Subject: Robot arm for MIG welding cells

Hello,

We supply welding equipment to builders of small welding cells. They want a collaborative robot arm, ready to bolt to a table, with a MIG torch and a handle by which the welder leads it along the seam and saves points. We expect to sell 600 a year and can pay about €9,000 each, without torch, hose and control cabinet.

The arm must carry 10 kg at its tool flange, handle and torch included, at a working radius of 1300 mm. It should return to a point within ±0.05 mm. Moves between welds cost money, so we want at least 130°/s at the shoulder and 200°/s at the wrist. For work on pipes, the bare arm's base and last joint must turn at least 300° each way. Two people lift it onto the table, so it may weigh 55 kg at most, with everything fitted.

The tables have 16 mm holes on a 50 mm grid, and the foot may cover 250 × 280 mm. Some customers have pedestals instead, with four M8 threads on a 170 mm circle. The tool flange must follow ISO 9409-1-50-4-M6, as they also fit grippers. The torch is a standard 350 A one with a crash sensor and a 28 mm stem; its hose hangs from a mast. The cabinet gives 48 V, and typical use should be 350 W.

The table carries the welding return current. None of it may pass through the arm or its earth wire. There is spatter and grinding dust, so IP54.

People stand beside it. It must stop on contact (ISO/TS 15066), and hold its full load when the power fails.

Regards,
Purchasing, welding cells

---

## What 10 kg at 1300 mm asks of the joints

The shoulder sets the size of everything. With the arm level and the wrist turned to its worst angle, the flange stands 1340 mm from the shoulder axis, so the load alone gives 10 × 9.81 × 1.34 = 131 N m. The arm's own weight adds about 141 N m (an estimated 14.4 kg m beyond the shoulder). The shoulder must hold 272 N m, and by the same sum the elbow 122 N m. The wrist needs about 19 N m.

More than half of the shoulder's load is the arm itself. Mass far out therefore matters more than mass at the base.

## Six axes, and where the reach goes

Five axes would place and aim a wire, which is round. The sixth lets the torch's body turn clear of the work and its hose while the wire keeps its angle. It also makes the arm useful with a gripper.

The reach is 607 mm of upper arm, 568 mm of forearm and 125 mm of wrist: 1300 mm to the last axis. Two nearly equal links let the arm work close to its base. They lie side by side, so the elbow can fold to 160°.

## Three joint sizes

One joint for all six axes would save tooling. But a large joint weighs about 9.3 kg and a wrist joint about 2.5 kg. Three large ones in the wrist would add 20 kg at 1.2 m, or 240 N m, and the shoulder could not lift its load. Six sizes would mean small batches of everything. I take three: large for J1 and J2, medium for J3, small for J4 to J6.

Planetary gears are cheaper, but one arc minute of backlash is 0.38 mm at 1300 mm. I use strain-wave gears at 100:1, each with its own crossed roller bearing.

| | J1, J2 | J3 | J4–J6 |
|---|---|---|---|
| Needed to hold, N m | 272 (J2) | 122 | 19 |
| Gear, average limit / peak, N m | 281 / 433 | 135 / 204 | 51 / 70 |
| Motor × 100 × 0.75, N m | 285 | 135 | 52 |
| Brake × 100, N m | 450 | 200 | 60 |
| Speed, °/s | 150 | 180 | 223 |

The factor 0.75 is the gear's assumed efficiency. At 150°/s the large motor runs at 2500 rpm. The brakes are closed by springs, so a power failure closes them.

## A hollow joint that opens from behind

Cables outside the arm would catch on clamps and take spatter. Slip rings would cost money in six places, for travel that is limited anyway. So each joint is hollow, and its wires twist. In a large joint they are tied 181 mm from the tube's far mouth, and one turn over that length is 1990° per metre. Loose, fine-stranded wires take this better than a jacketed cable. The small joints give 146 mm, or 2470° per metre, which needs a life test.

The frameless motor sits round a steel shaft on two thin ball bearings. The gear goes in from the output side; brake, encoders and drive board go in from the cap side. An aluminium bell over the brake carries the board and leads its heat to the housing. One encoder ring turns with the motor and one with the output, so the controller knows the output's position as well.

The cap's rim slants by 24°. A square cut would have to clear the neck, which on the large housing would bury the board more than 15 mm deep. The slant is high over the neck and low opposite it, where the board then stands clear of the casting.

## Castings, joined without flanges

Turning the upper arm from solid would take 22 kg of Ø150 bar for a piece of about 2 kg. At 600 a year and this price I cast base, housings and links in A356 with cores, and machine the seats and holes. The upper arm and the forearm have walls of about 4.5 mm. The upper arm's weakest section is its elbow spigot, Ø100 with a 91 mm bore and 24 holes. Even the shoulder's full 433 N m would give only 433,000 / 24,000 = 18 MPa there, about 54 at a hole's edge; A356-T6 yields at about 165. Fatigue at the threads must still be worked out.

Bolted flanges would stand out past the barrels and collect dirt. Instead a socket slides over a spigot, a pin clocks it, and radial countersunk screws clamp it under a rubber band. The shoulder seams have 24 M5 each and the elbow 24 M4. Friction carries the torque: at the loosest fit I estimate 570 N m at the shoulder against a peak of 433, and 275 at the elbow against 204. Both are still to be tested. The M3 seams' grip has yet to be calculated, at the upper arm's end against the elbow's 204.

A bar cast across each mouth of a link takes the lathe's centre. Later the cables are tied to it, clear of the wall.

## Keeping the welding current out

The foot bolts to a 12 mm steel plate with four M8 on the 170 mm circle, so it also fits the pedestals. The plate takes M16 bolts at 150 × 200 mm on the table's grid. A 3 mm laminate sheet lies under it, and flanged bushes surround the bolts, so no metal joins plate and table.

At the other end, a closed laminate sleeve surrounds the torch's stem inside its clamp. Without it, current could pass through the joint bearings.

## Handle and torch

The handle sits between flange and torch, in line with the last axis, where a hand can move all six joints. It is turned from bar, 140 mm long, with six buttons in a flat panel. A milled L-bracket carries the torch 143 mm beside the axis. The torch's neck bends back by about 45°, so that with 15 mm of wire out, the arc is about 20 mm from the last axis. Turning that joint then changes mainly the torch's angle. Dowels, pins and a key set the torch's angle again after a change.

Gears, motors, brakes, bearings, encoders and torch are bought.

## Assembly and service

Each joint is built and can be tested on the bench. The arm then grows from the base up: seat the seam, tighten its screws crosswise, roll in the band, plug in the harness. Caps follow, then handle and torch.

For service, peel off an end plate, undo three screws and lift the cap; board and plugs are in reach. The stators are bonded in, so a burnt motor costs a housing.

## Check against the brief

- **10 kg:** not shown yet. With the load's centre at the flange, the shoulder needs 272 of the gear's 281 N m and the motor's 285, but the arm's weight and the gear's efficiency are estimates. The parts must be weighed and the torque measured before release; if it falls short, the arm must get lighter or J2 a larger gear and motor. The seams' grip is to be tested. With the centre 100 mm farther out the shoulder needs 280, so longer tools must be lighter. Handle and torch take about 3.4 kg, which leaves 6.6 kg. Gear life is rated at only 178 N m at 2000 rpm, so the average duty must stay well below the limit; it is still to be worked out.
- **1300 mm:** met, to the last axis.
- **±0.05 mm:** to be tested.
- **Speed:** met while the cell's safety scanner sees nobody near, 150°/s at the shoulder and 223°/s at the wrist. Missed with somebody near, or without a scanner: the cap of 250 mm/s below leaves the shoulder only 11°/s with the arm stretched to 1300 mm. This stays open: the buyer must say whether every cell gets a scanner.
- **300° each way:** met, 360° for the bare arm; the wires' life is to be tested. With the welding hose fitted, the controller must allow less.
- **55 kg:** met, 47.9 kg with plate, handle and torch.
- **Table and pedestal:** met. The plate is 205 × 240 mm, and the supply socket brings the length to 244 mm, without its plug.
- **Tool flange, torch stem:** met: four M6 and a 6 H7 dowel hole on 50 mm, a 63 h8 rim and a 31.5 H7 recess; the clamp's sleeve has a 28 mm bore.
- **Leading by hand:** handle and buttons are there; the force it takes against the gears' friction is to be measured.
- **48 V:** met for the motors. The boards also need three 24 V lines, 1 A in all; the buyer must be asked whether the cabinet gives them. **350 W:** to be tested.
- **Return current:** on the table, the path is broken at both ends; insulation to be tested. A pedestal that touches the table needs insulation of its own.
- **IP54:** lip seals, gaskets and bands are there; to be tested.
- **Stop on contact:** to be tested. I read torque from motor current, which saves six sensors but includes the gears' friction, so light touches are harder to detect. The controller therefore caps every point of arm and torch at 250 mm/s, unless a safety scanner reports that nobody is near. Before release, the force and pressure of a contact must be measured, at the torch too, and the cap lowered if they are too high. The scanner belongs to the cell and is an added cost there. It must see people 2.5 m beyond the reach of arm and torch: I allow 0.1 s for the scanner and 0.7 s for the arm to slow, in which a person walks 1.28 m at 1.6 m/s, and an outstretched arm adds up to 1.2 m. The scanner's measuring tolerance comes on top. Both times are to be measured.
- **Holding without power:** met by calculation, 450 N m against 272 at the shoulder and 200 against 122 at the elbow.
- **€9,000:** not costed; quotes for the bought units and castings are needed before release. Shared joint sizes, castings, moulded caps and the missing torque sensors serve it.

design.py (build123d, millimetres) builds the pieces and their assembly, and ends with product, the parts list, where each made piece names the folder of its shop programs. Its other words: bodies: what moves as one, the first standing still; joins: how the copies of a body hold; joints: a tree, each at 0 in the pose drawn; couples: gears, screws, belts and cables; cables: drawn only; order: each copy with the way it comes from, and how far; show: about six seconds of the product at work; stands: false if it is held, hung or bolted down; mounted: what a wall, door or bench holds; yearly: how many are made in a year; spec: the ratings, loads, sizes and flows of such a product; drives: what moves each axis; tools: tool points with their payload; unit: two parts of one bought reducer or screw; harnesses: wires and cables with their ends, holds and runs, cut to length; tolerances: datums, sizes and fits that matter, by piece. Part 1 of 4:

FILE: design.py
"""Six-axis collaborative arm, 10 kg and 1300 mm, with teaching handle and MIG torch."""
from collections import namedtuple
from functools import cache
from math import asin, cos, degrees, radians, sin, tan

from build123d import *


# Axes
SHOULDER_HEIGHT, UPPER_ARM, FOREARM, FLANGE_REACH = 176.5, 607, 568, 108
POSE = (-15, -15, 100, -3, -94.5, -34)  # J1 to J6, from the upright arm
TRAVEL = (360, 360, 160, 360, 360, 360)
RATIO = 100

# Fits, on the diameter
GROUND, CLOSE, SLIP, BOND = 0.01, 0.02, 0.04, 0.06
BEARING_GRIP, DOWEL_GRIP, CARRIER_GRIP, SEAL_GRIP = 0.015, 0.02, 0.05, 0.3
FLOAT, CARRIER_FIT = 0.035, "js6"  # the front bearing still slides in its seat once the carrier is pressed in
CUT_PLAY, CAP_PLAY = 0.2, 0.4  # in laser-cut holes; of the moulded caps
RUNNING_GAP, END_PLAY = 0.5, 0.3
LEAD_IN, EDGE_BREAK = 0.5, 0.3

# ISO 4762 by thread: pitch, head, key, clearance hole, counterbore
Metric = namedtuple("Metric", "pitch head key clear sink")
METRIC = {2: Metric(0.4, 3.8, 1.5, 2.4, 4.2), 2.5: Metric(0.45, 4.5, 2, 2.7, 4.8), 3: Metric(0.5, 5.5, 2.5, 3.2, 5.9),
          4: Metric(0.7, 7, 3, 4.3, 7.4), 5: Metric(0.8, 8.5, 4, 5.3, 9), 6: Metric(1, 10, 5, 6.6, 11),
          8: Metric(1.25, 13, 6, 9, 14), 10: Metric(1.5, 16, 8, 11, 17.5)}
CSK_HEAD = 2.24  # ISO 10642, times the thread
Bolts = namedtuple("Bolts", "m length count circle start", defaults=[0])
Pin = namedtuple("Pin", "m length")
Bore = namedtuple("Bore", "at along d depth thread thread_depth pitch reamed flat countersink", defaults=[0, 0, 0, False, False, 0])

# Seams: a socket over a spigot, clocked by a pin, with radial screws under a rubber band.
# Friction under the screws holds the joint's peak moment
BAND_LAND, BAND_GROOVE, BAND_THICK, BAND_GRIP, HEAD_SUNK = 2, 0.5, 1, 0.3, 0.1
SEAM_PIN, SEAM_PIN_Z, SEAM_PIN_OUT = Pin(3, 6), -4, 1.5
THIN_RING, THIN_RING_ROOM = 2, 1.6
SOCKET_FIT, SPIGOT_FIT = "H7", "js6"  # the screws draw the socket onto the spigot before they grip


class Seam:
    def __init__(self, d, band, spigot, depth, m, length, count, play=SLIP):
        self.d, self.band, self.spigot, self.depth = d, band, spigot, depth
        self.m, self.length, self.count, self.play = m, length, count, play
        self.groove_r = d / 2 - BAND_GROOVE
        self.groove_end = BAND_LAND + band
        self.seat_r = self.groove_r - HEAD_SUNK
        self.countersink = CSK_HEAD * m + 2 * HEAD_SUNK
        self.screw_depth = BAND_LAND + band / 2
        self.angles = [(k + 0.5) * 360 / count for k in range(count)]


SHOULDER_SEAM = Seam(d=150, band=12.5, spigot=131, depth=16, m=5, length=16, count=24, play=2 * SLIP)
ARM_SEAM = Seam(d=116, band=8, spigot=100, depth=15, m=3, length=12, count=24)
ELBOW_SEAM = Seam(d=120, band=10.5, spigot=100, depth=20.5, m=4, length=16, count=24)
FOREARM_SEAM = Seam(d=94, band=8, spigot=82, depth=16, m=3, length=10, count=28)
CUFF_SEAM = Seam(d=76, band=8, spigot=64, depth=12, m=3, length=10, count=18)
WRIST_SEAM = Seam(d=88, band=8, spigot=75, depth=11, m=3, length=10, count=24)

# Common to all joints
RIM_SLANT = 24
CAP_WALL, GASKET, GASKET_GAP, END_PLATE = 2.5, 2.5, 1.7, 1
CAP_TAPER, CAP_FILLET = 0.875, CAP_WALL / 2
CAP_RIBS, CAP_RIB, CAP_RIB_REACH, CAP_SEAT_H = 12, 1.6, 3, 5
RIB_LEAD_H, RIB_LEAD_ANGLE = 1, 30
BEARING_W, TUBE_BEARING_W, LIP_SEAL_W, WAVE_SPRING = 7, 4, 4, 1
CARRIER_RIM, CARRIER_HUB, PILOT, LEAD_ANGLE = 6, 13, 1.5, 118
BUSH_WALL, TUBE_BUSH, TUBE_BUSH_RIM = 0.4, 6, 1.5
O_RING, O_GROOVE_DEPTH, O_GROOVE_W = 1.5, 1.2, 2
SHAFT_FLAT, CAM_FLANGE, RIB, SOCKET_LAND, CORE_DRAFT = 1, 2.5, 8, 3, 1
Circlip = namedtuple("Circlip", "floor groove thick wide")  # snap ring SW, without lugs
READ_HEAD, AIR_GAP, RING_SEAT, SET_SCREW, SET_ANGLE = 2.5, 0.5, 5, Pin(2, 4), 150
BELL_WALL, BELL_ROOF, BELL_WINDOW, BELL_NOTCH, BOARD_POST = 6, 3, 10, 6.5, 5.6
BOARD, BOARD_GAP, BOARD_FLAT, HEAT_PAD, HEAT_PAD_GAP = 1.6, 4.5, 3.5, 1, 0.8
TIE_SHEET, TIE_TAB, TIE_X, TIE_HEAD, NECK_TIE_Z, TIE_NOTCH = 2, 6, 3, 4, 14, 4
TAB_SLEEVE, TAB_SLEEVE_WALL, TAB_SLEEVE_GRIP = 9, 0.5, 0.1
CAP_PILLAR, PILLAR_STUD, PILLAR_THREAD, PILLAR_FLATS, BOSS_FLOOR = 25, 6, 8, 5.5, 2
BUMPER_D, BUMPER_H = 36, 3


class Size:
    """One size of joint. Heights run from the housing's output face toward the cap."""

    def __init__(self, **sizes):
        self.__dict__.update(sizes)
        self.r = self.seam.d / 2
        self.dished = self.dish_depth > END_PLATE
        self.flange_z = self.out_z + self.boss_h
        self.shoulder_z = self.flange_z + self.flange_h
        self.carrier_z = self.shoulder_z + self.pilot_h
        self.stack_z = self.carrier_z + CARRIER_HUB + self.rotor_gap
        self.stator_z = self.stack_z - self.end_turn  # on the large and the medium motor, the end turns lie round the front carrier's hub
        self.collar_z = self.stack_z - self.collar
        self.rear_bearing_z = self.stack_z + self.stack + self.end_turn + 1 + PILOT
        self.brake_z = self.rear_bearing_z + BEARING_W + PILOT
        self.bell_z = self.brake_z - PILOT
        self.sleeve_z = self.bell_z - CARRIER_RIM
        self.front_bearing_z = self.carrier_z + CARRIER_HUB - BEARING_W
        self.shaft_end = self.brake_z + self.brake_h + 3.5
        self.ring_z = self.shaft_end + 4.5
        self.head_z = self.ring_z + AIR_GAP
        self.roof_z = self.head_z + READ_HEAD + BELL_ROOF
        self.board_z = self.roof_z + BOARD_GAP
        self.boss_z = self.board_z + BOARD + CAP_PILLAR
        self.cam_z = self.carrier_z - 1 - self.cam_w
        self.shaft_tip = self.cam_z + CAM_FLANGE
        self.shaft_bore = self.tube_bearing_d - 2
        self.bearing_d = self.journal + 12
        self.seal_d = self.journal + 7
        self.rotor_bore = self.journal + 3
        self.ring_bore = self.hub_d - 2 * SHAFT_FLAT
        self.rear_pilot = self.stator_d - 3
        self.carrier_d = self.stator_d + 14
        self.mouth_d = self.gear_d + 3
        self.bell_bore = self.brake_d + 1
        self.bell_d = self.bell_bore + 2 * BELL_WALL
        self.head_d = self.ring_bore + 24
        self.cam_bolts = Bolts(2, 6, 6, (self.journal + self.shaft_bore) / 2)
        self.carrier_bolts = Bolts(3, 12, 4, self.stator_d + 7.5, 45)
        self.head_bolts = Bolts(2, 5, 2, self.head_d - 5, 90)
        self.pillars = Bolts(3, 8, 3, self.bell_bore + BELL_WALL, 30)
        self.bell_bolts = self.pillars._replace(length=self.bell_screw, start=90)


LARGE = Size(
    name="Large", seam=SHOULDER_SEAM, neck_z=90.5, neck=99, rim_z=152, top=198.5, wall=4.5, blend=10,
    squareness=2.6, edge=7, dish=0.8, dish_depth=4,
    gear=32, gear_d=142, boss_d=122, out_d=106, spline_d=81, pilot_d=100, out_z=2, boss_h=11, flange_h=31, pilot_h=8, race_h=17, cam_w=13, gear_seat=18.5,
    race_z=5, track_z=18, roller=5, spline_z=28, gear_bolts=Bolts(5, 40, 12, 132, 15), out_bolts=Bolts(8, 20, 8, 64), web=8, circlip=Circlip(39, 1.6, 1.5, 2.3),
    stator_d=96, rotor_d=68, stack=36, end_turn=5, rotor_gap=2, collar=1.5, journal=40, hub_d=38, tube_d=25, tube_bore=21, tube_stock=28, tube_bearing_d=32,
    brake_d=78, brake_h=21, brake_bolts=Bolts(3, 30, 3, 70, 90), bell_screw=35, board_d=108, bridge_y=20, heat_pad=(44, 9), lead_d=7, tube_tie_z=21,
    bearing="6808", tube_bearing="6705", watts=1000, motor_nm=3.8, brake_nm=4.5, rated=281, peak=433, tilt_nm=580, speed=150,
    gear_grams=3200, race_shares=(0.23, 0.2), stator_grams=900, rotor_grams=590, brake_grams=600)
MEDIUM = Size(
    name="Medium", seam=ELBOW_SEAM, neck_z=62.5, neck=82, rim_z=103, top=151.5, wall=4, blend=4,
    squareness=2.6, edge=6, dish=0.8, dish_depth=4,
    gear=25, gear_d=110, boss_d=94, out_d=81, spline_d=63, pilot_d=82, out_z=-14, boss_h=26, flange_h=9, pilot_h=5, race_h=14, cam_w=10, gear_seat=12,
    race_z=-1, track_z=5.5, roller=4, spline_z=12, gear_bolts=Bolts(4, 16, 12, 102, 15), out_bolts=Bolts(6, 16, 12, 50), web=7, circlip=Circlip(34, 1.6, 1.5, 2.3),
    stator_d=78, rotor_d=56, stack=25, end_turn=4, rotor_gap=2, collar=1.5, journal=35, hub_d=34, tube_d=20, tube_bore=17, tube_stock=22, tube_bearing_d=27,
    brake_d=64, brake_h=15, brake_bolts=Bolts(3, 20, 3, 57, 90), bell_screw=30, board_d=88, bridge_y=18, heat_pad=(44, 9), lead_d=6, tube_tie_z=14,
    bearing="6807", tube_bearing="6704", watts=500, motor_nm=1.8, brake_nm=2, rated=135, peak=204, tilt_nm=258, speed=180,
    gear_grams=1600, race_shares=(0.1, 0.33), stator_grams=420, rotor_grams=250, brake_grams=300)
SMALL = Size(
    name="Small", seam=WRIST_SEAM, neck_z=60.5, neck=64, rim_z=103.5, top=158, wall=3.5, blend=10,
    squareness=2, edge=3.5, dish=0.87, dish_depth=0.8,
    gear=17, gear_d=80, boss_d=62, out_d=47, spline_d=43, pilot_d=65, out_z=2, boss_h=17, flange_h=10, pilot_h=5, race_h=10, cam_w=8, gear_seat=14.5,
    race_z=5, track_z=8.5, roller=2.5, spline_z=19, gear_bolts=Bolts(3, 16, 12, 74, 15), out_bolts=Bolts(4, 12, 12, 36), web=6, circlip=Circlip(24.2, 1.3, 1.2, 1.75),
    stator_d=60, rotor_d=37, stack=16, end_turn=5, rotor_gap=6, collar=3, journal=25, hub_d=24, tube_d=12, tube_bore=10, tube_stock=14, tube_bearing_d=18,
    brake_d=48, brake_h=15, brake_bolts=Bolts(2.5, 20, 3, 43, 90), bell_screw=30, board_d=68, bridge_y=12.75, heat_pad=(30, 8), lead_d=6, tube_tie_z=28,
    bearing="6805", tube_bearing="6701", watts=200, motor_nm=0.7, brake_nm=0.6, rated=51, peak=70, tilt_nm=64, speed=223,
    gear_grams=560, race_shares=(0.23, 0.2), stator_grams=203, rotor_grams=57, brake_grams=130)
SIZES = (LARGE, LARGE, MEDIUM, SMALL, SMALL, SMALL)
LABEL_PAD = (46, 70, 1)  # width, height, rise; behind the large housings

# Mounting plate and base
PLATE, PLATE_THICK, PLATE_CORNER, PLATE_EDGE = (205, 240), 12, 6, 0.5
TABLE_PITCH, TABLE_BOLT_HOLE = (150, 200), 16.5  # for a welding table of system 16, with holes on a 50 mm grid
INSULATOR, TABLE_BUSH, TABLE_BUSH_RIM = 3, 19, 34  # sheet and bushes keep the table's welding return off the arm and its earth wire
TABLE_HOLE, TABLE_BUSH_H = TABLE_BUSH + 2 * CUT_PLAY, PLATE_THICK + INSULATOR - 1
FOOT_D, FOOT_H, FLUTE_W = 200, 12, 19
BASE_H = SHOULDER_HEIGHT - LARGE.neck_z - RUNNING_GAP
BASE_BOLTS, BASE_WASHER = Bolts(8, 25, 4, 170, 45), 1.6
BASE_DOWELS, DOWEL_SLOT = Bolts(8, 14, 2, 170), 10  # one in a hole, one in a slot
EARTH_SCREW, EARTH_Z, EARTH_BOSS, EARTH_LUG = Bolts(4, 8, 1, 118, 55), 16, 12, 0.8
BASE_BORE, COVER_D, COVER_SHEET, COVER_RECESS = 138, 156, 1.5, 5
COVER_BOLTS = Bolts(3, 8, 4, 148, 20)
TIE_MOUNT_Y, TIE_MOUNT_H = 40, 5
INLET_Y, INLET_Z, INLET_PAD, INLET_WALL, INLET_BORE, INLET_SCREWS = 98, 34, 48, 10, 20, 30  # size 3A bulkhead housing

# Links: (distance along the link, outside radius)
ARM_LENGTH = UPPER_ARM - LARGE.neck - MEDIUM.neck
ARM_ROWS = [(0, 75), (50, 68.5), (110, 62.5), (190, 58.5), (290, 57), (370, 57.3), (ARM_LENGTH, 58)]
LINK_WALL = 4.5
LINK_BAR_W, LINK_BAR_H, LINK_BAR_Z = 7, 12, 3  # cast across each mouth, for the lathe's centre and the trunk's tie
CENTRE_D, CENTRE_CONE, CENTRE_DEPTH = 1.6, 3.35, 4  # DIN 332 A
BEND_NECK_Z, BEND_TOP, BEND_NECK, BEND_END_R, BEND_EDGE, BEND_WALL, BEND_BLEND = 61, 118, 76, 56, 8, 5, 3.5
FOREARM_LENGTH = FOREARM - BEND_NECK - SMALL.neck
FOREARM_ROWS = [(0, 47), (70, 43), (160, 40), (280, 38.6), (FOREARM_LENGTH, 38)]

# Tool end, heights from the flange face; ISO 9409-1-50-4-M6
ISO_RIM, ISO_RECESS, ISO_RIM_H, ISO_RECESS_H = 63, 31.5, 4, 6
ISO_RIM_BAND, ISO_HOLE_FIT = 0.046, "H7"  # h8 on the rim; recess and dowel hole
ISO_BOLTS = Bolts(6, 12, 4, 50, 45)
ISO_DOWEL = Bolts(6, 12, 1, 50, 90)
TOOL_TOP = FLANGE_REACH - SMALL.neck_z - RUNNING_GAP
TOOL_SPLIT, TOOL_FLOOR, TOOL_BORE, TOOL_SOCKET_Z = 26, 14, 58, 19
TOOL_BOLTS = Bolts(3, 12, 8, 68, 22.5)
IO_BOARD_D, IO_SPACER, BRIDGE_SPACER, BRIDGE_TIE_Y = 50, 3, 8, 12
IO_BOLTS = Bolts(2.5, 20, 2, 41, 90)
COLLAR_D, ADAPTER_Z, COLLAR_Z, HANDLE_D, HANDLE_Z, HANDLE_SOCKET_Z = 86, -12, -26, 68, -152, -19
HANDLE_BORE, KEYPAD_BORE, KEYPAD_BORE_Z, HANDLE_FLOOR = 48, 38, -52, 16
COLLAR_DOWEL, SPACER_DOWEL = Bolts(3, 10, 1, 76, 90), ISO_DOWEL._replace(length=24)
COLLAR_BOLTS = Bolts(3, 20, 8, 78.5, 22.5)
PANEL_W, PANEL_H, PANEL_R, PANEL_THICK, PANEL_Y, PANEL_Z = 49, 80, 7, 3, -22, -98
PANEL_PLAY = 0.3
WINDOW_W, WINDOW_H, WINDOW_R, WINDOW_DEPTH = 37, 66, 7, 19
PANEL_GASKET, PANEL_GASKET_W, PANEL_REBATE = 1.5, 3, 1
BUTTON_D = 18
BUTTON_THREAD, BUTTON_PITCH, BUTTON_BUSH, BUTTON_FLAT, BUTTON_BODY = 12, 0.75, 8, 5.3, 14  # the flat keys it in the panel
BUTTON_NUT, BUTTON_NUT_H, BUTTON_SEAL_D, BUTTON_SEAL, BUTTON_SEAL_ROOM = 14, 2, 15.5, 1, 0.8
BUTTONS = [(x, y) for x in (-10, 10) for y in (24, 0, -24)]
PANEL_SCREWS = [(x, y) for x in (-20.5, 20.5) for y in (-35.5, 35.5)]
SPACER_D, SPACER_H, SPACER_PILOT = 60, 14, 3
SPACER_DOWEL_OUT = (SPACER_DOWEL.length - SPACER_H) / 2
BRACKET_Z = HANDLE_Z - SPACER_H
BRACKET_THICK, BRACKET_X, BRACKET_DROP, BRACKET_OUTER_R, BRACKET_INNER_R = 17, -111, 127, 18, 12
BRACKET_BOLTS = ISO_BOLTS._replace(length=35)
BRACKET_SINK, HOLDER_SINK = 6.2, 5.5
TORCH_X, CLAMP_H, CLAMP_W, CLAMP_NECK, CLAMP_CAP, CLAMP_GAP = -143, 30, 52, 36, 22, 1
CLAMP_Z = BRACKET_Z - BRACKET_DROP + CLAMP_H / 2
PINCH_SCREWS = [(y, z) for y in (-21, 21) for z in (-8, 8)]
HOLDER_SCREWS = [(y, z) for y in (-11, 11) for z in (-8, 8)]
TORCH_STEM, SLEEVE_D, SLEEVE_RIM_D, SLEEVE_RIM = 28, 34, 39, 4
HOLDER_PIN, HOLDER_PIN_Y, SLEEVE_PIN_OUT = Pin(4, 10), (-13, 13), 1.3
TORCH_KEY, KEYWAY_DEPTH = Pin(3, 7), 8  # half sunk in the stem
TORCH_NECK_D, TORCH_STRAIGHT, TORCH_BEND_R, TORCH_BEND, TORCH_RUN, NOZZLE = 19, 170, 60, 47, 68, 60


def polar(r, angle, z=0):
    return Vector(r * cos(radians(angle)), r * sin(radians(angle)), z)


def spots(bolts, z=0):
    return [polar(bolts.circle / 2, bolts.start + k * 360 / bolts.count, z) for k in range(bolts.count)]


def chamfered(profile):
    """The corners (r, z) of a turned profile; a third number is that corner's chamfer."""
    out = []
    for before, here, after in zip(profile[-1:] + profile[:-1], profile, profile[1:] + profile[:1]):
        corner = Vector(*here[:2])
        cut = [corner + (Vector(*p[:2]) - corner).normalized() * here[2] for p in (before, after)] if len(here) > 2 else [corner]
        out += [(p.X, p.Y) for p in cut]
    return out


def section(profile):
    with BuildSketch(Plane.XZ) as sketch:
        with BuildLine():
            Polyline(*chamfered(profile), close=True)
        make_face()
    return sketch.sketch


def make_ring(profile):
    with BuildPart() as ring:
        revolve(section(profile), Axis.Z)
    return ring.part


def annulus(bore, d, low, high):
    return [(bore / 2, low), (d / 2, low), (d / 2, high), (bore / 2, high)]


UP, DOWN, LEFT, RIGHT = Vector(0, 0, 1), Vector(0, 0, -1), Vector(-1, 0, 0), Vector(1, 0, 0)
FROM_FLOOR = (Align.CENTER, Align.CENTER, Align.MIN)


def tapped(at, along, m, engaged, pitch=0):
    """A tapped hole for a screw that goes in by the engaged length."""
    pitch = pitch or METRIC[m].pitch
    thread = round(engaged + 1.6 * pitch, 1)
    return Bore(Vector(at), Vector(along), round(m - pitch + 0.001, 2 if m < 3 else 1), round(thread + 2.2 * pitch, 1), m, thread, pitch)


def cleared(at, along, m, depth, sink=0):
    """A clearance hole, and its counterbore if the head is sunk."""
    holes = [Bore(Vector(at), Vector(along), METRIC[m].sink, sink, flat=True)] if sink else []
    return holes + [Bore(Vector(at), Vector(along), METRIC[m].clear, depth)]


def pinned(at, along, pin, depth, pressed=False):
    """A reamed hole in which a dowel is pressed, or slides."""
    return Bore(Vector(at), Vector(along), pin.m + (-DOWEL_GRIP if pressed else CLOSE), depth, reamed=True)


@cache
def hole_shape(d, depth, thread, thread_depth, countersink):
    mouth = [(d / 2, 0)]
    if thread:
        mouth = [(d / 2, thread_depth), (thread / 2, thread_depth), (thread / 2, 0)] if thread > d else mouth
    if countersink:
        mouth = [(d / 2, (countersink - d) / 2), (countersink / 2 + 0.05, -0.05)]
    return make_ring([(0, mouth[-1][1]), (0, depth), (d / 2, depth), *mouth])


def drill(holes):
    add([Plane(h.at, z_dir=h.along).location * hole_shape(h.d, h.depth, h.thread, h.thread_depth, h.countersink) for h in holes], mode=Mode.SUBTRACT)


def point(frame, *p):
    return (frame * Pos(*p)).position


def heading(frame, *v):
    return point(frame, *v) - frame.position


def carried(frame, holes):
    return [h._replace(at=point(frame, h.at), along=heading(frame, h.along)) for h in holes]


# Seams. A seam's frame lies in the socket's face, with z out of the socket.

def socket_holes(seam):
    wall = seam.groove_r - seam.spigot / 2
    return [Bore(polar(seam.groove_r, a, -seam.screw_depth), polar(-1, a), METRIC[seam.m].clear, wall + 1, countersink=seam.countersink) for a in seam.angles]


def spigot_holes(seam, through=False):
    engaged = seam.length - (seam.seat_r - seam.spigot / 2) + 4 * through
    pin = pinned((seam.spigot / 2, 0, SEAM_PIN_Z), LEFT, SEAM_PIN, SEAM_PIN.length - SEAM_PIN_OUT, pressed=True)
    return [pin] + [tapped(polar(seam.spigot / 2, a, -seam.screw_depth), polar(-1, a), seam.m, engaged) for a in seam.angles]


def pin_slot(seam):
    """Mouth, round end, width and floor of the slot that takes the spigot's pin."""
    r = seam.spigot / 2
    return Vector(r - SEAM_PIN.m, 0), Vector(r + SEAM_PIN_OUT, 0), SEAM_PIN.m + SLIP, SEAM_PIN_Z - SEAM_PIN.m / 2 - 0.5


def cut_pin_slot(seam, frame):
    mouth, end, width, floor = pin_slot(seam)
    with BuildSketch(Plane(frame)) as slot:
        SlotCenterPoint(mouth, end, width)
    extrude(slot.sketch, floor, mode=Mode.SUBTRACT)


def cut_socket(seam, frame):
    r = seam.spigot / 2
    axis = Axis(frame.position, heading(frame, UP))
    bore = [(0, -seam.depth), (r, -seam.depth), (r, -LEAD_IN), (r + LEAD_IN + 1, 1), (0, 1)]
    rim = [(seam.d / 2 - EDGE_BREAK - 1, 1), (seam.d / 2 + 1, -EDGE_BREAK - 1), (seam.d / 2 + 1, 1)]
    for profile in (bore, rim, annulus(2 * seam.groove_r, seam.d + 8, -seam.groove_end, -BAND_LAND)):
        revolve(frame * section(profile), axis, mode=Mode.SUBTRACT)
    cut_pin_slot(seam, frame)
    drill(carried(frame, socket_holes(seam)))


def band_profile(seam):
    """Measured from the groove's edge."""
    r = seam.groove_r
    return [(r - BAND_GRIP, -seam.band), (r + BAND_THICK, -seam.band, 0.3), (r + BAND_THICK, 0, 0.3), (r - BAND_GRIP, 0)]


def make_band(seam):
    with BuildPart() as band:
        revolve(section(band_profile(seam)), Axis.Z)
    return band.part


# Housings and caps

def barrel_radius(j, z):
    return j.r * (1 - (1 - CAP_TAPER) * (max(z - j.neck_z, 0) / (j.top - j.neck_z)) ** 2)


def barrel_section(j, wall, floor):
    """The barrel less a wall, from the floor's corners up to the cap's end."""
    r, tip = j.r - wall, (j.r * CAP_TAPER - wall, j.top)
    with BuildSketch(Plane.XZ) as sketch:
        with BuildLine():
            Polyline(tip, (0, j.top), *floor, (r, j.neck_z))
            Bezier((r, j.neck_z), (r, (j.neck_z + j.top) / 2), tip)
        make_face()
    return sketch.sketch


def flowing_neck(radius_at, height, r, start, end, blend):
    """A neck along x, round from start to end, that flows into a barrel about z."""
    wrap = min(88, degrees(asin(r / radius_at(height))) + 18)
    curves = []
    for a in range(-90, 270, 10):
        lip = Vector(start, r * cos(radians(a)), height + r * sin(radians(a)))
        turn, z = wrap * cos(radians(a)), height + (r + blend) * sin(radians(a))
        foot = polar(radius_at(z) - 0.1, turn, z)
        normal = polar(1, turn, radius_at(z - 0.5) - radius_at(z + 0.5)).normalized()
        along = lip - foot - normal * (lip - foot).dot(normal)
        curves.append((lip, lip - Vector(0.4 * (start - foot.X), 0, 0), foot + along * 0.4, foot))
    steps = [k / 6 for k in range(7)]
    rings = [[a * (1 - t) ** 3 + b * 3 * t * (1 - t) ** 2 + c * 3 * t * t * (1 - t) + d * t ** 3 for a, b, c, d in curves] for t in steps]
    mouth = [Vector(end, p.Y, p.Z) for p in rings[0]]
    root = [Vector(-10, p.Y / 4, height + (p.Z - height) / 4) for p in rings[0]]
    wires = [Wire([Edge.make_spline(ring, periodic=True, parameters=list(range(len(ring) + 1)))]) for ring in (mouth, *rings, root)]
    skins = [Shell.make_loft(wires[:2], True), Shell.make_loft(wires[1:-1]), Shell.make_loft(wires[-2:], True)]
    return Solid(Shell([Face(wires[0]), *(s.face() for s in skins), Face(wires[-1])])).fix()


def rim_plane(j, lift=0):
    return Plane(Pos(0, 0, j.rim_z) * Rot(0, -RIM_SLANT, 0) * Pos(0, 0, lift))


def neck_frame(length, height):
    return Pos(length, 0, height) * Rot(0, 90, 0)


@cache
def housing_skin(j, neck, extra=0):
    """The housing's outer body, longer by extra at the output and at the neck."""
    with BuildPart() as skin:
        if j is LARGE:
            with BuildSketch(Plane.YZ), Locations((0, j.neck_z - 20)):
                RectangleRounded(*LABEL_PAD[:2], 5)
            extrude(amount=-2 * j.r)
            Cylinder(j.r + LABEL_PAD[2], j.top, align=FROM_FLOOR, mode=Mode.INTERSECT)
        revolve(barrel_section(j, 0, [(0, -extra), (j.r, -extra)]), Axis.Z)
        add(flowing_neck(lambda z: barrel_radius(j, z), j.neck_z, neck.d / 2, j.neck - neck.groove_end - 0.5, j.neck + extra, j.blend))
    return skin.part


def neck_room_profile(seam, length, wall, extra):
    land, land_r, room_r = -seam.depth - SOCKET_LAND, seam.spigot / 2 - SOCKET_LAND, seam.d / 2 - wall - 1.5
    return [(0, -length), (room_r, -length), (room_r, land, 2), (land_r, land), (land_r, extra + 1), (0, extra + 1)]


def cap_seat(j):
    """Centre x and radius of the bore under the slanted rim, in which the cap's ribs stand."""
    rise = (j.r - j.wall) * tan(radians(RIM_SLANT))
    high, low = (barrel_radius(j, j.rim_z + z) - j.wall for z in (rise, -rise))
    return round((high - low) / 2, 1), round((high + low) / 2 - 0.3, 1)


def cap_seat_bore(j, less=0):
    x, r = cap_seat(j)
    return Solid.make_cylinder(r - less, j.top, Plane((x, 0, j.sleeve_z + 2)))


def cap_seat_mouth(j, lift):
    """The section of the seat's lead-in, that high over the slanted rim."""
    (x, r), stretch, flare = cap_seat(j), 1 / cos(radians(RIM_SLANT)), LEAD_IN + lift
    with BuildSketch(rim_plane(j, lift)) as mouth, Locations((x * stretch, 0)):
        Ellipse(r * stretch + flare, r + flare)
    return mouth.sketch


@cache
def housing_room(j, neck, extra=0):
    """The cored room round the motor's sleeve, which leads the cables from the neck to the cap"""
    sleeve_r, wall_r, top = j.stator_d / 2 + j.wall, j.r - j.wall, j.sleeve_z + 1.5
    floor_z = j.shoulder_z + j.gear_seat
    root_r = sleeve_r + (top - floor_z) * tan(radians(CORE_DRAFT))
    floor = [(0, top), (sleeve_r, top), (root_r, floor_z + 2), (root_r + 1, floor_z), (wall_r - 0.5, floor_z), (wall_r, floor_z + 2)]
    frame = neck_frame(j.neck, j.neck_z)
    with BuildPart() as bead:
        with BuildSketch(rim_plane(j, -CAP_SEAT_H)):
            Rectangle(3 * j.r, 3 * j.r)
        extrude(amount=CAP_SEAT_H + extra + 1)
        split(bisect_by=Plane.XY.offset(j.sleeve_z + 2))
        add(cap_seat_bore(j, extra / 2), mode=Mode.SUBTRACT)
    with BuildPart() as room:
        revolve(frame * section(neck_room_profile(neck, j.neck, j.wall, extra)), Axis(frame.position, (1, 0, 0)))
        revolve(section([(0, -1), (j.r, -1), (j.r, floor_z - 3), (wall_r - 1, floor_z + 1), (wall_r - 3, j.sleeve_z + 3), (0, j.sleeve_z + 3)]), Axis.Z, mode=Mode.SUBTRACT)
        revolve(barrel_section(j, j.wall, floor), Axis.Z)
        with BuildSketch(Plane.XY.offset(top)), PolarLocations(j.r * 0.6, j.carrier_bolts.count, j.carrier_bolts.start):
            Rectangle(2 * (wall_r + 0.5 - j.r * 0.6), RIB)
        extrude(amount=-top, taper=-CORE_DRAFT, mode=Mode.SUBTRACT)
        add(bead.part, mode=Mode.SUBTRACT)
    return room.part


def housing_bores(j):
    """Diameter and depth of the seats for seal, gear, front carrier, stator and rear carrier."""
    return [(j.mouth_d, LIP_SEAL_W + 1), (j.gear_d + 0.4, j.shoulder_z), (j.pilot_d, j.carrier_z + CARRIER_RIM), (j.stator_d, j.stack_z + j.stack), (j.rear_pilot, j.sleeve_z + 2)]


def gear_seat_holes(j):
    return [tapped(p, UP, j.gear_bolts.m, j.gear_bolts.length - j.flange_h) for p in spots(j.gear_bolts, j.shoulder_z)]


def carrier_seat_holes(j):
    return [tapped(p, DOWN, 3, j.carrier_bolts.length - CARRIER_RIM) for p in spots(j.carrier_bolts, j.sleeve_z)]


def make_housing(j, neck):
    bore, low = [(0, 0)], 0
    for d, high in housing_bores(j):
        bore += [(d / 2 + LEAD_IN, low), (d / 2, low + LEAD_IN), (d / 2, high)] if d >= j.stator_d else [(d / 2, low), (d / 2, high)]
        low = high
    with BuildPart() as housing:
        add(housing_skin(j, neck))
        split(bisect_by=rim_plane(j), keep=Keep.BOTTOM)
        add(housing_room(j, neck), mode=Mode.SUBTRACT)
        loft([cap_seat_mouth(j, lift) for lift in (-1.5, 0.5)], ruled=True, mode=Mode.SUBTRACT)
        revolve(section(bore + [(0, low)]), Axis.Z, mode=Mode.SUBTRACT)
        with Locations((0, 0, j.sleeve_z)):
            Cylinder(j.carrier_d / 2 + 0.5, 3, align=FROM_FLOOR, mode=Mode.SUBTRACT)
        cut_socket(neck, neck_frame(j.neck, j.neck_z))
        drill(gear_seat_holes(j) + carrier_seat_holes(j))
    return housing.part


def cap_points(j, t, inset=0, drop=0, lift=GASKET_GAP):
    """The cap's outline from its slanted rim (t = 0) to its rounded-square end (t = 1)."""
    slope, rim = tan(radians(RIM_SLANT)), j.rim_z + lift / cos(radians(RIM_SLANT))
    points = []
    for a in range(0, 360, 10):
        c, s, n = cos(radians(a)), sin(radians(a)), j.squareness
        square = (abs(c) ** n + abs(s) ** n) ** (-1 / n) * (0.955 if n > 2 else 1)
        r = j.r
        for _ in range(12):
            r = barrel_radius(j, (1 - t) * (rim + slope * r * c) + t * (j.top - drop)) * (1 + t * (square - 1)) - inset
        points.append(polar(r, a, (1 - t) * (rim + slope * r * c) + t * (j.top - drop)))
    return points


def dish_points(j, grow, z):
    return [polar(Vector(p.X, p.Y).length * j.dish + grow, 10 * k, z) for k, p in enumerate(cap_points(j, 1))]


def outline(points):
    return Face(Wire([Edge.make_spline(points, periodic=True, parameters=list(range(len(points) + 1)))]))


def loft_cap(j, wall, roof, lift):
    """The cap's body less a wall, with its rounded edge."""
    edge = j.edge - wall
    loft([outline(cap_points(j, k / 4, wall, roof + edge, lift)) for k in range(5)])
    turns = [radians(a) for a in (0, 20, 40, 60, 80)]
    loft([outline(cap_points(j, 1, wall + edge * (1 - cos(a)), roof + edge * (1 - sin(a) / sin(turns[-1])))) for a in turns])


def dish_edge(part, z):
    """Where the dish's flank meets that level."""
    return part.edges().filter_by_position(Axis.Z, z - 0.01, z + 0.01).sort_by(SortBy.LENGTH)[0]


@cache
def cap_outside(j):
    floor, well = j.top - j.dish_depth, j.boss_z + BOSS_FLOOR
    with BuildPart() as body:
        loft_cap(j, 0, 0, GASKET_GAP)
        loft([outline(dish_points(j, 0, floor)), outline(dish_points(j, j.dish_depth, j.top + 1))], mode=Mode.SUBTRACT)
        if j.dished:
            fillet(dish_edge(body, floor), CAP_FILLET)
        with Locations(*spots(j.pillars, well)):
            Cone(3.1, 3.4, floor + 0.1 - well, align=FROM_FLOOR, mode=Mode.SUBTRACT)
    return body.part


@cache
def cap_inside(j):
    floor = j.top - j.dish_depth - CAP_WALL
    with BuildPart() as room:
        loft_cap(j, CAP_WALL, CAP_WALL if j.dished else j.top - floor, GASKET_GAP - 1)
        if j.dished:
            loft([outline(dish_points(j, 1.2, floor)), outline(dish_points(j, j.dish_depth + 1.2, j.top + 1 - CAP_WALL))], mode=Mode.SUBTRACT)
            fillet(dish_edge(room, floor), CAP_FILLET + CAP_WALL)
            fillet(dish_edge(room, j.top - CAP_WALL), CAP_FILLET)
        with Locations(*spots(j.pillars, j.boss_z)):
            Cone(4.7, 5, j.top - j.boss_z, align=FROM_FLOOR, mode=Mode.SUBTRACT)
            Cylinder(1.7, BOSS_FLOOR, align=FROM_FLOOR)
    return room.part


@cache
def cap_ribs(j):
    """They reach past the gasket into the housing, which so takes a push on the cap"""
    x, r = cap_seat(j)
    slope = tan(radians(RIM_SLANT))
    with BuildPart() as room:
        add(cap_seat_bore(j, CAP_PLAY / 2))
        split(bisect_by=rim_plane(j, GASKET_GAP + 1), keep=Keep.BOTTOM)
        add(cap_outside(j))
    with BuildPart() as ribs:
        for angle in ((k + 0.5) * 360 / CAP_RIBS for k in range(CAP_RIBS)):
            foot, crest = (Vector(x, 0) + polar(reach, angle) for reach in (r - j.wall + 1, r - CAP_PLAY / 2))
            level = j.rim_z + slope * crest.X - CAP_RIB_REACH
            tip = Plane(foot + UP * level, polar(1, angle), UP)
            with BuildSketch(tip):
                Rectangle(2 * j.wall - CAP_WALL, CAP_RIB, align=(Align.MIN, Align.CENTER))
            extrude(amount=j.top - level, taper=-0.5)
            with Locations(Pos(crest + UP * (level + RIB_LEAD_H)) * Rot(0, 0, angle) * Rot(0, RIB_LEAD_ANGLE, 0)):
                Box(2 * j.wall, 2 * CAP_RIB, 3 * RIB_LEAD_H, align=(Align.MIN, Align.CENTER, Align.CENTER), mode=Mode.SUBTRACT)
        add(room.part, mode=Mode.INTERSECT)
    return ribs.part


def sprue_hole(j):
    """Under the end plate, where the sprue is drilled out"""
    return [Bore(UP * j.top, DOWN, 6, j.dish_depth + CAP_WALL + 1)]


def make_cap(j):
    with BuildPart() as cap:
        add(cap_outside(j))
        add(cap_inside(j), mode=Mode.SUBTRACT)
        add(cap_ribs(j))
        drill(sprue_hole(j))
    return cap.part


def gasket_outlines(j):
    return [[Vector(*tuple(rim_plane(j).to_local_coords(p))[:2]) for p in cap_points(j, 0, inset, lift=0)] for inset in (0.2, j.wall - 0.2)]


def make_cap_gasket(j):
    outer, inner = gasket_outlines(j)
    with BuildPart() as gasket:
        extrude(outline(outer), GASKET, UP)
        extrude(outline(inner), GASKET, UP, mode=Mode.SUBTRACT)
    return gasket.part


def make_end_plate(j):
    with BuildPart() as plate:
        extrude(outline(dish_points(j, -CAP_FILLET / 2 if j.dished else -0.3, 0)), END_PLATE, UP)
    return plate.part


# The made pieces inside a joint

def output_flange_profile(j):
    r, bore = (j.seam.spigot - j.seam.play) / 2, j.tube_d / 2
    back, web, lip = -RUNNING_GAP - j.seam.depth, j.out_z - j.web, LIP_SEAL_W + 2
    rim = r - j.seam.length + 0.5
    recess = [(bore, web), (rim, web), (rim, back, LEAD_IN)] if web > back else [(bore, back)]
    relief = [(j.out_d / 2 + 1, j.race_z - 1), (j.out_d / 2 + 1, j.out_z + 2)] if j.race_z - 1 > j.out_z + 2 else []
    return [*recess, (r, back, LEAD_IN), (r, lip, LEAD_IN), (j.boss_d / 2 + 1, lip), (j.boss_d / 2 + 1, j.race_z - 1), *relief,
            (j.out_d / 2, j.out_z + 2, LEAD_IN), (j.out_d / 2, j.out_z), (bore, j.out_z, LEAD_IN)]


def output_flange_holes(j):
    return [h for p in spots(j.out_bolts, j.out_z - j.web) for h in cleared(p, UP, j.out_bolts.m, j.web + 0.5)]


def output_spigot_holes(j):
    return carried(Pos(0, 0, -RUNNING_GAP), spigot_holes(j.seam, through=j.out_z < 0))


def make_output_flange(j):
    with BuildPart() as flange:
        revolve(section(output_flange_profile(j)), Axis.Z)
        drill(output_flange_holes(j) + output_spigot_holes(j))
    return flange.part


def cable_tube_profile(j):
    bore, body, low, step = j.tube_bore / 2, j.tube_stock / 2, j.out_z - j.web, j.shaft_end - TUBE_BEARING_W
    bonded, seat = (j.tube_d - BOND) / 2, (j.tube_d - CLOSE) / 2
    return [(bore, low, 0.3), (bonded, low, 0.3), (bonded, j.out_z), (body, j.out_z), (body, step), (seat, step), (seat, j.ring_z, 0.3), (bore, j.ring_z, 0.3)]


def make_cable_tube(j):
    with BuildPart() as tube:
        revolve(section(cable_tube_profile(j)), Axis.Z)
    return tube.part


def make_tube_bush(j):
    """Keeps the wires off the turning tube and its edge."""
    r, bore, rim = (j.tube_bore - BOND) / 2, j.tube_bore / 2 - BUSH_WALL, j.tube_d / 2 - 0.1
    with BuildPart() as bush:
        revolve(section([(bore, -TUBE_BUSH), (r, -TUBE_BUSH), (r, 0), (rim, 0), (rim, TUBE_BUSH_RIM), (bore, TUBE_BUSH_RIM)]), Axis.Z)
        fillet(bush.edges().group_by(Axis.Z)[-1].sort_by(SortBy.RADIUS)[0], 1)
    return bush.part


def shaft_seats(j):
    """Diameter, from and to of the ground seats: wave generator and seal, front bearing, rear bearing, encoder ring."""
    journal = j.journal + BEARING_GRIP
    return [(j.journal - GROUND, j.shaft_tip, j.front_bearing_z), (journal, j.front_bearing_z, j.front_bearing_z + BEARING_W),
            (journal, j.rear_bearing_z, j.brake_z + 2), (j.ring_bore - CLOSE, j.shaft_end - RING_SEAT, j.shaft_end)]


def motor_shaft_profile(j, grinding_stock=0):
    (nose, tip, land), (journal, _, front), (_, rear, end), (ring, step, _) = ((d / 2 + grinding_stock, low, high) for d, low, high in shaft_seats(j))
    bore, hub, seat = j.shaft_bore / 2, (j.hub_d - SLIP) / 2, (j.rotor_bore - BOND) / 2
    nest, inner = j.tube_bearing_d / 2, j.shaft_end - TUBE_BEARING_W - END_PLAY
    lead = [(journal, tip, LEAD_IN)] if grinding_stock else [(nose, tip, LEAD_IN), (nose, land), (journal, land)]
    return [(bore, tip), *lead, (journal, front), (seat, front), (seat, j.collar_z),
            (seat + 1.5, j.collar_z), (seat + 1.5, j.stack_z), (seat, j.stack_z), (seat, rear, 0.3), (journal, rear),
            (journal, end, 0.3), (hub, end), (hub, step), (ring, step), (ring, j.shaft_end, 0.3),
            (nest, j.shaft_end, 0.3), (nest, inner), (bore, inner)]


def shaft_flat(j):
    """From and to of the flat that drives the brake's hub."""
    return j.brake_z + 2, j.shaft_end


def circlip_groove(j):
    """Floor diameter, from and to."""
    low = j.rear_bearing_z + BEARING_W
    return j.circlip.floor, low, low + j.circlip.groove


def motor_shaft_holes(j):
    return [tapped(p, UP, j.cam_bolts.m, j.cam_bolts.length - CAM_FLANGE) for p in spots(j.cam_bolts, j.shaft_tip)]


def make_motor_shaft(j):
    (floor, *span), (low, high) = circlip_groove(j), shaft_flat(j)
    with BuildPart() as shaft:
        revolve(section(motor_shaft_profile(j)), Axis.Z)
        revolve(section(annulus(floor, j.journal + 1, *span)), Axis.Z, mode=Mode.SUBTRACT)
        with Locations((j.ring_bore / 2, 0, low)):
            Box(5, j.hub_d, high - low, align=(Align.MIN, Align.CENTER, Align.MIN), mode=Mode.SUBTRACT)
        drill(motor_shaft_holes(j))
    return shaft.part


def front_carrier_profile(j):
    """The floating bearing and its wave spring go in from the motor's side, the seal from the gear's."""
    r, z, hub, seat, seal, bore = (j.pilot_d + CARRIER_GRIP) / 2, j.carrier_z, j.bearing_d / 2 + 4, (j.bearing_d + FLOAT) / 2, j.seal_d / 2, j.journal / 2 + 1
    floor = j.front_bearing_z - WAVE_SPRING
    return [(seal, z, 0.3), (r, z, 0.3), (r, z + CARRIER_RIM, LEAD_IN), (hub, z + CARRIER_RIM), (hub, z + CARRIER_HUB, LEAD_IN),
            (seat, z + CARRIER_HUB, LEAD_IN), (seat, floor), (bore, floor), (bore, z + LIP_SEAL_W), (seal, z + LIP_SEAL_W)]


def o_ring_groove(j):
    """Floor diameter, from and to."""
    middle = j.carrier_z + CARRIER_RIM / 2
    return j.pilot_d - 2 * O_GROOVE_DEPTH, middle - O_GROOVE_W / 2, middle + O_GROOVE_W / 2


def make_front_carrier(j):
    floor, low, high = o_ring_groove(j)
    with BuildPart() as carrier:
        revolve(section(front_carrier_profile(j)), Axis.Z)
        revolve(section(annulus(floor, j.pilot_d + 1, low, high)), Axis.Z, mode=Mode.SUBTRACT)
    return carrier.part


def rear_carrier_profile(j):
    """The locating bearing lies between this carrier's floor and the brake's collar."""
    pilot, spigot, seat, bore, low = (j.rear_pilot - CLOSE) / 2, (j.bell_bore - CLOSE) / 2, j.bearing_d / 2, j.bearing_d / 2 - 2, j.rear_bearing_z - PILOT
    return [(bore, low), (pilot, low, LEAD_IN), (pilot, j.sleeve_z), (j.carrier_d / 2, j.sleeve_z), (j.carrier_d / 2, j.bell_z, 0.3), (spigot, j.bell_z),
            (spigot, j.brake_z, 0.3), (seat, j.brake_z, 0.3), (seat, j.rear_bearing_z), (bore, j.rear_bearing_z)]


def rear_carrier_holes(j):
    low = j.rear_bearing_z - PILOT - 0.4
    return ([h for p in spots(j.carrier_bolts, j.bell_z) for h in cleared(p, DOWN, 3, CARRIER_RIM + 0.5)]
            + [tapped(p, DOWN, b.m, z - low) for b, z in ((j.brake_bolts, j.brake_z), (j.bell_bolts, j.bell_z)) for p in spots(b, z)])


def lead_hole(j, z):
    return polar(j.bell_bore / 2 + j.lead_d / 2 - 1, LEAD_ANGLE, z)


def make_lead_bush(j):
    return make_ring(annulus(j.lead_d - 2 * BUSH_WALL, j.lead_d - BOND, 0, CARRIER_RIM))


def make_rear_carrier(j):
    """The motor's leads, with their plug on, are laid into the open notch."""
    with BuildPart() as carrier:
        revolve(section(rear_carrier_profile(j)), Axis.Z)
        with BuildSketch():
            SlotCenterPoint(lead_hole(j, 0) * 1.5, lead_hole(j, 0), j.lead_d)
        extrude(amount=j.brake_z, mode=Mode.SUBTRACT)
        drill(rear_carrier_holes(j))
    return carrier.part


LEAD_WINDOWS = (0, LEAD_ANGLE, 180)


def encoder_carrier_profile(j, top):
    r, bore, head, hole, ceiling = j.bell_d / 2, j.bell_bore / 2, j.head_d / 2, j.tube_bore / 2 + 2.5, j.ring_z - 2
    return [(bore, j.bell_z, 0.3), (r, j.bell_z, 0.3), (r, top), (hole, top), (hole, j.head_z + READ_HEAD), (head, j.head_z + READ_HEAD), (head, ceiling, LEAD_IN), (bore, ceiling)]


def bell_screw_z(j):
    return j.bell_z + j.bell_bolts.length - CARRIER_RIM + 0.5


def tie_screws(j, z=0):
    return [Vector(j.bell_d / 2 - 4.3, y, z) for y in (-4, 4)]


def encoder_carrier_holes(j):
    """Those from the board's side, and those from the foot."""
    from_top = ([tapped(p, DOWN, 3, PILLAR_STUD - BOARD) for p in spots(j.pillars, j.board_z)]
                + [tapped(p, DOWN, 2, BELL_ROOF + 0.2) for p in tie_screws(j, j.roof_z) + spots(j.head_bolts, j.roof_z)])
    return from_top, [Bore(p, UP, 3.4, bell_screw_z(j) - j.bell_z + 0.5) for p in spots(j.bell_bolts, j.bell_z)]


def make_encoder_carrier(j):
    """A bell over the brake. It centres the read head, carries the board, and leads the bridge's heat from its rib to the housing."""
    with BuildPart() as bell:
        revolve(section(encoder_carrier_profile(j, j.roof_z)), Axis.Z)
        with BuildSketch(Plane.XY.offset(j.roof_z)):
            with Locations((0, j.bridge_y)):
                Rectangle(j.bell_d, j.heat_pad[1])
            Circle(j.bell_d / 2, mode=Mode.INTERSECT)
        extrude(amount=BOARD_GAP - HEAT_PAD_GAP)
        with Locations(*spots(j.pillars, j.roof_z)):
            Cylinder(BOARD_POST / 2, BOARD_GAP, align=FROM_FLOOR)
        with Locations(*[Rot(0, 0, angle) for angle in LEAD_WINDOWS]):
            Box(j.bell_d, BELL_WINDOW, j.head_z + READ_HEAD, align=(Align.MIN, Align.CENTER, Align.MIN), mode=Mode.SUBTRACT)
        with BuildSketch(Plane.XY.offset(bell_screw_z(j))):
            for p in spots(j.bell_bolts):
                SlotCenterPoint(p * 1.5, p, BELL_NOTCH)
        extrude(amount=j.board_z, mode=Mode.SUBTRACT)
        for holes in encoder_carrier_holes(j):
            drill(holes)
    return bell.part


def make_heat_pad(j):
    with BuildPart() as pad:
        Box(*j.heat_pad, HEAT_PAD, align=FROM_FLOOR)
    return pad.part


TIE_NOTCH_Y = TIE_TAB / 2 + 1


def tie_posts(j):
    """The outer faces of the bracket's upright tabs, to which the harnesses from the tube and the neck are tied."""
    return TIE_X, j.board_d / 2 - BOARD_FLAT + 0.7 + TIE_SHEET


def tie_heights(j):
    """The tube's harness is tied high under the cap, so that it twists along the whole joint."""
    return j.tube_tie_z, NECK_TIE_Z


def tie_bracket_plan(j, inner_end, outer_end):
    """A strip with two ears for its screws."""
    with BuildSketch() as plan:
        with Locations((inner_end, 0)):
            Rectangle(outer_end - inner_end, TIE_TAB, align=(Align.MIN, Align.CENTER))
        SlotCenterPoint((tie_screws(j)[0].X, 0), tie_screws(j)[0], 5.6)
        with Locations(*tie_screws(j)):
            Circle(1.1, mode=Mode.SUBTRACT)
    return plan.sketch


def make_tie_bracket(j):
    t, (inner, outer) = TIE_SHEET, tie_posts(j)
    with BuildPart() as bracket:
        extrude(tie_bracket_plan(j, inner + 2 * t, outer - 2 * t), t)
        for x, step, z in zip((inner, outer), (t, -t), tie_heights(j)):
            with BuildSketch(Plane.XZ) as post:
                Polygon(*[(x, 0), (x + 3 * step, 0), (x + 3 * step, t), (x + step, t), (x + step, z + TIE_HEAD), (x, z + TIE_HEAD)][::round(step / t)], align=None)
                fillet(post.vertices().sort_by_distance((x, 0))[0], 2 * t)
                fillet(post.vertices().sort_by_distance((x + step, t))[0], t)
            extrude(amount=TIE_TAB / 2, both=True)
            with Locations((x, TIE_NOTCH_Y, z)):
                Cylinder(TIE_NOTCH / 2, 3 * t, rotation=(0, 90, 0), mode=Mode.SUBTRACT)
    return bracket.part

def make_tab_sleeve():
    """Stretched over a tab, it cushions the wires that are tied there."""
    with BuildPart() as sleeve:
        with BuildSketch():
            RectangleRounded(TIE_SHEET + 2 * TAB_SLEEVE_WALL, TIE_TAB + 2 * TAB_SLEEVE_WALL, TAB_SLEEVE_WALL)
            Rectangle(TIE_SHEET - 2 * TAB_SLEEVE_GRIP, TIE_TAB - 2 * TAB_SLEEVE_GRIP, mode=Mode.SUBTRACT)
        extrude(amount=TAB_SLEEVE / 2, both=True)
    return sleeve.part


def make_drive_board(j):
    """The flat lets the plugs from the neck pass."""
    with BuildPart() as board:
        with BuildSketch():
            Circle(j.board_d / 2)
            split(bisect_by=Plane.YZ.offset(j.board_d / 2 - BOARD_FLAT), keep=Keep.BOTTOM)
            Circle(j.tube_bore / 2 + 3.5, mode=Mode.SUBTRACT)
            with Locations(*spots(j.pillars)):
                Circle(1.6, mode=Mode.SUBTRACT)
        extrude(amount=BOARD)
    return board.part


# The bought units of a joint

def raceway(j, play):
    """The vee in which the crossed rollers run."""
    r = j.out_d / 2 + play
    return [(r, j.track_z - j.roller), (r + j.roller, j.track_z), (r, j.track_z + j.roller)]


def make_output_race(j):
    """On the large and the medium gear, the rollers' track lies round the flexspline."""
    r, bore, floor, top, cup = (j.out_d - SLIP) / 2, j.tube_stock / 2 + 0.5, j.out_z + j.race_h, j.track_z + j.roller + 1, j.spline_d / 2 + 2
    rim = [(r, top), (cup, top), (cup, floor)] if top > floor else [(r, floor)]
    with BuildPart() as race:
        revolve(section([(bore, j.out_z), (r, j.out_z, LEAD_IN), *raceway(j, -SLIP / 2), *rim, (bore, floor)]), Axis.Z)
        drill(output_race_holes(j))
    return race.part


def output_race_holes(j):
    m = j.out_bolts.m
    return [Bore(p, UP, m, j.race_h - 1.5, m, j.race_h - 1.5, METRIC[m].pitch) for p in spots(j.out_bolts, j.out_z)]


def gear_flange_holes(j):
    return [h for p in spots(j.gear_bolts, j.flange_z) for h in cleared(p, UP, j.gear_bolts.m, j.flange_h)]


def make_fixed_race(j):
    r, low = j.out_d / 2 + 0.03, j.race_z
    with BuildPart() as race:
        revolve(section([(j.boss_d / 2, j.spline_z), (j.boss_d / 2, low, 1), (r, low), *raceway(j, 0.03), (r, j.spline_z)]), Axis.Z)
        if j.flange_z < j.spline_z:
            revolve(section(annulus(j.boss_d, j.gear_d, j.flange_z, j.spline_z)), Axis.Z)
            drill(gear_flange_holes(j))
    return race.part


def make_circular_spline(j):
    bore, pilot, teeth, top = j.spline_d / 2 + 2, (j.pilot_d - CLOSE) / 2, j.spline_d / 2 + 0.1, j.carrier_z - END_PLAY
    with BuildPart() as spline:
        revolve(section([(bore, j.spline_z), (j.gear_d / 2, j.spline_z), (j.gear_d / 2, j.shoulder_z, LEAD_IN), (pilot, j.shoulder_z), (pilot, top, LEAD_IN),
                         (teeth, top), (teeth, j.cam_z), (bore, j.cam_z)]), Axis.Z)
        drill(gear_flange_holes(j))
    return spline.part


def make_flexspline(j):
    r, bore, low, high = j.spline_d / 2, j.tube_stock / 2 + 0.5, j.out_z + j.race_h, j.carrier_z - 1
    return make_ring([(bore, low), (r, low, 1), (r, high), (r - 1, high), (r - 1, low + 1, 0.5), (bore + 5, low + 1), (bore + 5, low + 3), (bore, low + 3)])


def make_wave_generator(j):
    """Centred on the shaft's ground nose and screwed to its end."""
    r = j.spline_d / 2 - 1.1
    with BuildPart() as cam:
        with BuildSketch(Plane.XY.offset(j.cam_z)):
            Ellipse(r, r - j.spline_d / RATIO)
        extrude(amount=j.cam_w)
        revolve(section([(0, j.cam_z), (j.shaft_bore / 2, j.cam_z), (j.shaft_bore / 2, j.shaft_tip), (j.journal / 2, j.shaft_tip), (j.journal / 2, j.carrier_z), (0, j.carrier_z)]),
                Axis.Z, mode=Mode.SUBTRACT)
        drill([h for p in spots(j.cam_bolts, j.cam_z) for h in cleared(p, UP, j.cam_bolts.m, CAM_FLANGE)])
    return cam.part


def make_stator(j):
    r, bore, low, high = (j.stator_d - BOND) / 2, j.rotor_d / 2 + 0.5, j.stack_z, j.stack_z + j.stack
    return make_ring([(bore, low), (bore + 1, low), (bore + 1, j.stator_z, 1.5), (r - 1.8, j.stator_z, 1), (r - 1.8, low), (r, low), (r, high, LEAD_IN),
                      (r - 1.8, high), (r - 1.8, high + j.end_turn, 0.5), (bore + 1, high + j.end_turn, 1.5), (bore + 1, high), (bore, high)])


def make_rotor(j):
    bore, r, high = j.rotor_bore / 2, j.rotor_d / 2, j.stack_z + j.stack
    return make_ring([(bore, j.stack_z, LEAD_IN), (r, j.stack_z), (r, high), (bore, high)])


def ball_track(r, width):
    return [(r, 0), (r, 0.3 * width), (r + 0.2 * width, width / 2), (r, 0.7 * width), (r, width)]


def make_inner_ring(bore, split_d, width):
    return make_ring([(bore / 2, 0, 0.3), *ball_track(split_d / 2, width), (bore / 2, width, 0.3)])


def make_outer_ring(split_d, d, width):
    return make_ring([(d / 2, 0, 0.3), (d / 2, width, 0.3), *ball_track(split_d / 2 + 0.04, width)[::-1]])


def make_lip_seal(shaft, d):
    """Its back lies at z = 0, and its lip points up, at the grease."""
    r, lip = (d + SEAL_GRIP) / 2, shaft / 2 - 0.3
    return make_ring([(lip + 0.6, 0), (r, 0), (r, LIP_SEAL_W), (r - 1.2, LIP_SEAL_W), (r - 1.2, 1.2), (lip + 1.3, 1.2), (lip + 1, 3.5), (lip, 3.5), (lip, 2.8)])


def make_o_ring(j):
    with BuildPart() as ring:
        Torus((j.pilot_d - O_RING) / 2, O_RING / 2)
    return ring.part


def make_circlip(j):
    floor, low, _ = circlip_groove(j)
    with BuildPart() as clip:
        revolve(section(annulus(floor, floor + 2 * j.circlip.wide, low, low + j.circlip.thick)), Axis.Z)
        Box(j.journal, 3, 2 * j.top, align=(Align.MIN, Align.CENTER, Align.CENTER), mode=Mode.SUBTRACT)
    return clip.part


def brake_disc_r(j):
    return j.brake_bolts.circle / 2 - 3


def make_brake_body(j):
    """Its collar centres it in the bearing's seat and holds the outer ring down."""
    with BuildPart() as body:
        revolve(section(annulus(j.hub_d + 7, j.brake_d, j.brake_z, j.brake_z + j.brake_h)), Axis.Z)
        revolve(section(annulus(j.bearing_d - 4, j.bearing_d - SLIP, j.brake_z - PILOT, j.brake_z)), Axis.Z)
        with Locations((0, 0, j.brake_z + 2)):
            Cylinder(brake_disc_r(j) + 0.5, 3, align=FROM_FLOOR, mode=Mode.SUBTRACT)
        revolve(section(annulus(j.brake_d - 1, j.brake_d + 1, j.brake_z + 6.5, j.brake_z + 7)), Axis.Z, mode=Mode.SUBTRACT)
        drill([h for p in spots(j.brake_bolts, j.brake_z) for h in cleared(p, UP, j.brake_bolts.m, j.brake_h)])
    return body.part


def make_brake_disc(j):
    low = shaft_flat(j)[0]
    with BuildPart() as disc:
        with Locations((0, 0, low)):
            Cylinder(j.hub_d / 2 + 2.5, 7, align=FROM_FLOOR)
        with Locations((0, 0, low + 0.1)):
            Cylinder(brake_disc_r(j), 2.8, align=FROM_FLOOR)
        with BuildSketch(Plane.XY.offset(low)):
            Circle(j.hub_d / 2)
            split(bisect_by=Plane.YZ.offset(j.ring_bore / 2 + 0.03), keep=Keep.BOTTOM)
        extrude(amount=7, mode=Mode.SUBTRACT)
    return disc.part


def set_screw_holes(j):
    """The tapped holes in the hubs of the motor's ring and the output's."""
    hubs = ((j.ring_bore / 2, j.ring_bore / 2 + 7, j.shaft_end - 1.5), (j.tube_d / 2, j.ring_bore / 2 - 0.7, j.shaft_end + 2))
    return [Bore(polar(r, SET_ANGLE, z), polar(-1, SET_ANGLE), SET_SCREW.m, r - bore + 0.5, SET_SCREW.m, r - bore + 0.5, METRIC[SET_SCREW.m].pitch) for bore, r, z in hubs]


def make_motor_encoder_ring(j):
    r, low = j.ring_bore / 2, j.shaft_end - RING_SEAT
    with BuildPart() as ring:
        revolve(section([(r, low, 0.3), (r + 2, low), (r + 2, low + 2), (r + 7, low + 2), (r + 7, j.ring_z), (r, j.ring_z)]), Axis.Z)
        drill(set_screw_holes(j)[:1])
    return ring.part


def make_output_encoder_ring(j):
    r, outer, low = j.tube_d / 2, j.ring_bore / 2 - 0.7, j.shaft_end
    with BuildPart() as ring:
        revolve(section([(r, low), (r + 1.2, low), (r + 1.2, low + 0.5), (outer, low + 0.5), (outer, j.ring_z), (r, j.ring_z)]), Axis.Z)
        drill(set_screw_holes(j)[1:])
    return ring.part


def make_read_head(j):
    with BuildPart() as head:
        revolve(section(annulus(j.tube_d + 1, j.head_d - SLIP, j.head_z, j.head_z + READ_HEAD)), Axis.Z)
        drill([h for p in spots(j.head_bolts, j.head_z) for h in cleared(p, UP, j.head_bolts.m, READ_HEAD)])
    return head.part


# Standard parts

@cache
def make_screw(m, length):
    size = METRIC[m]
    with BuildPart() as screw:
        revolve(section([(0, -length), (m / 2, -length), (m / 2, 0), (size.head / 2, 0), (size.head / 2, m, m / 10), (0, m)]), Axis.Z)
        with BuildSketch(Plane.XY.offset(m)):
            RegularPolygon(size.key / 2, 6, major_radius=False)
        extrude(amount=-0.55 * m, mode=Mode.SUBTRACT)
    return screw.part


@cache
def make_countersunk_screw(m, length):
    head = CSK_HEAD * m / 2
    with BuildPart() as screw:
        revolve(section([(0, -length), (m / 2, -length), (m / 2, m / 2 - head), (head, 0), (0, 0)]), Axis.Z)
        with BuildSketch():
            RegularPolygon(round(1.25 * m) / 4, 6, major_radius=False)
        extrude(amount=-0.44 * m, mode=Mode.SUBTRACT)
    return screw.part


@cache
def make_set_screw():
    r = SET_SCREW.m / 2
    with BuildPart() as screw:
        revolve(section([(0, -SET_SCREW.length), (r, -SET_SCREW.length, 0.25), (r, 0), (0, 0)]), Axis.Z)
        with BuildSketch():
            RegularPolygon(0.45, 6, major_radius=False)
        extrude(amount=-1.2, mode=Mode.SUBTRACT)
    return screw.part


def make_pillar():
    with BuildPart() as pillar:
        with BuildSketch():
            RegularPolygon(PILLAR_FLATS / 2, 6, major_radius=False)
        extrude(amount=CAP_PILLAR)
        with Locations((0, 0, -PILLAR_STUD)):
            Cylinder(1.5, PILLAR_STUD, align=FROM_FLOOR)
        drill([Bore(UP * CAP_PILLAR, DOWN, 3, PILLAR_THREAD)])
    return pillar.part


def make_dowel(pin):
    return make_ring([(0, 0), (pin.m / 2, 0, pin.m / 10), (pin.m / 2, pin.length, pin.m / 10), (0, pin.length)])


# Base

def mounting_plate_holes():
    return ([tapped(p, DOWN, BASE_BOLTS.m, PLATE_THICK + 1) for p in spots(BASE_BOLTS, PLATE_THICK)]
            + [Bore(p, DOWN, BASE_DOWELS.m - DOWEL_GRIP, BASE_DOWELS.length / 2, reamed=True) for p in spots(BASE_DOWELS, PLATE_THICK)])
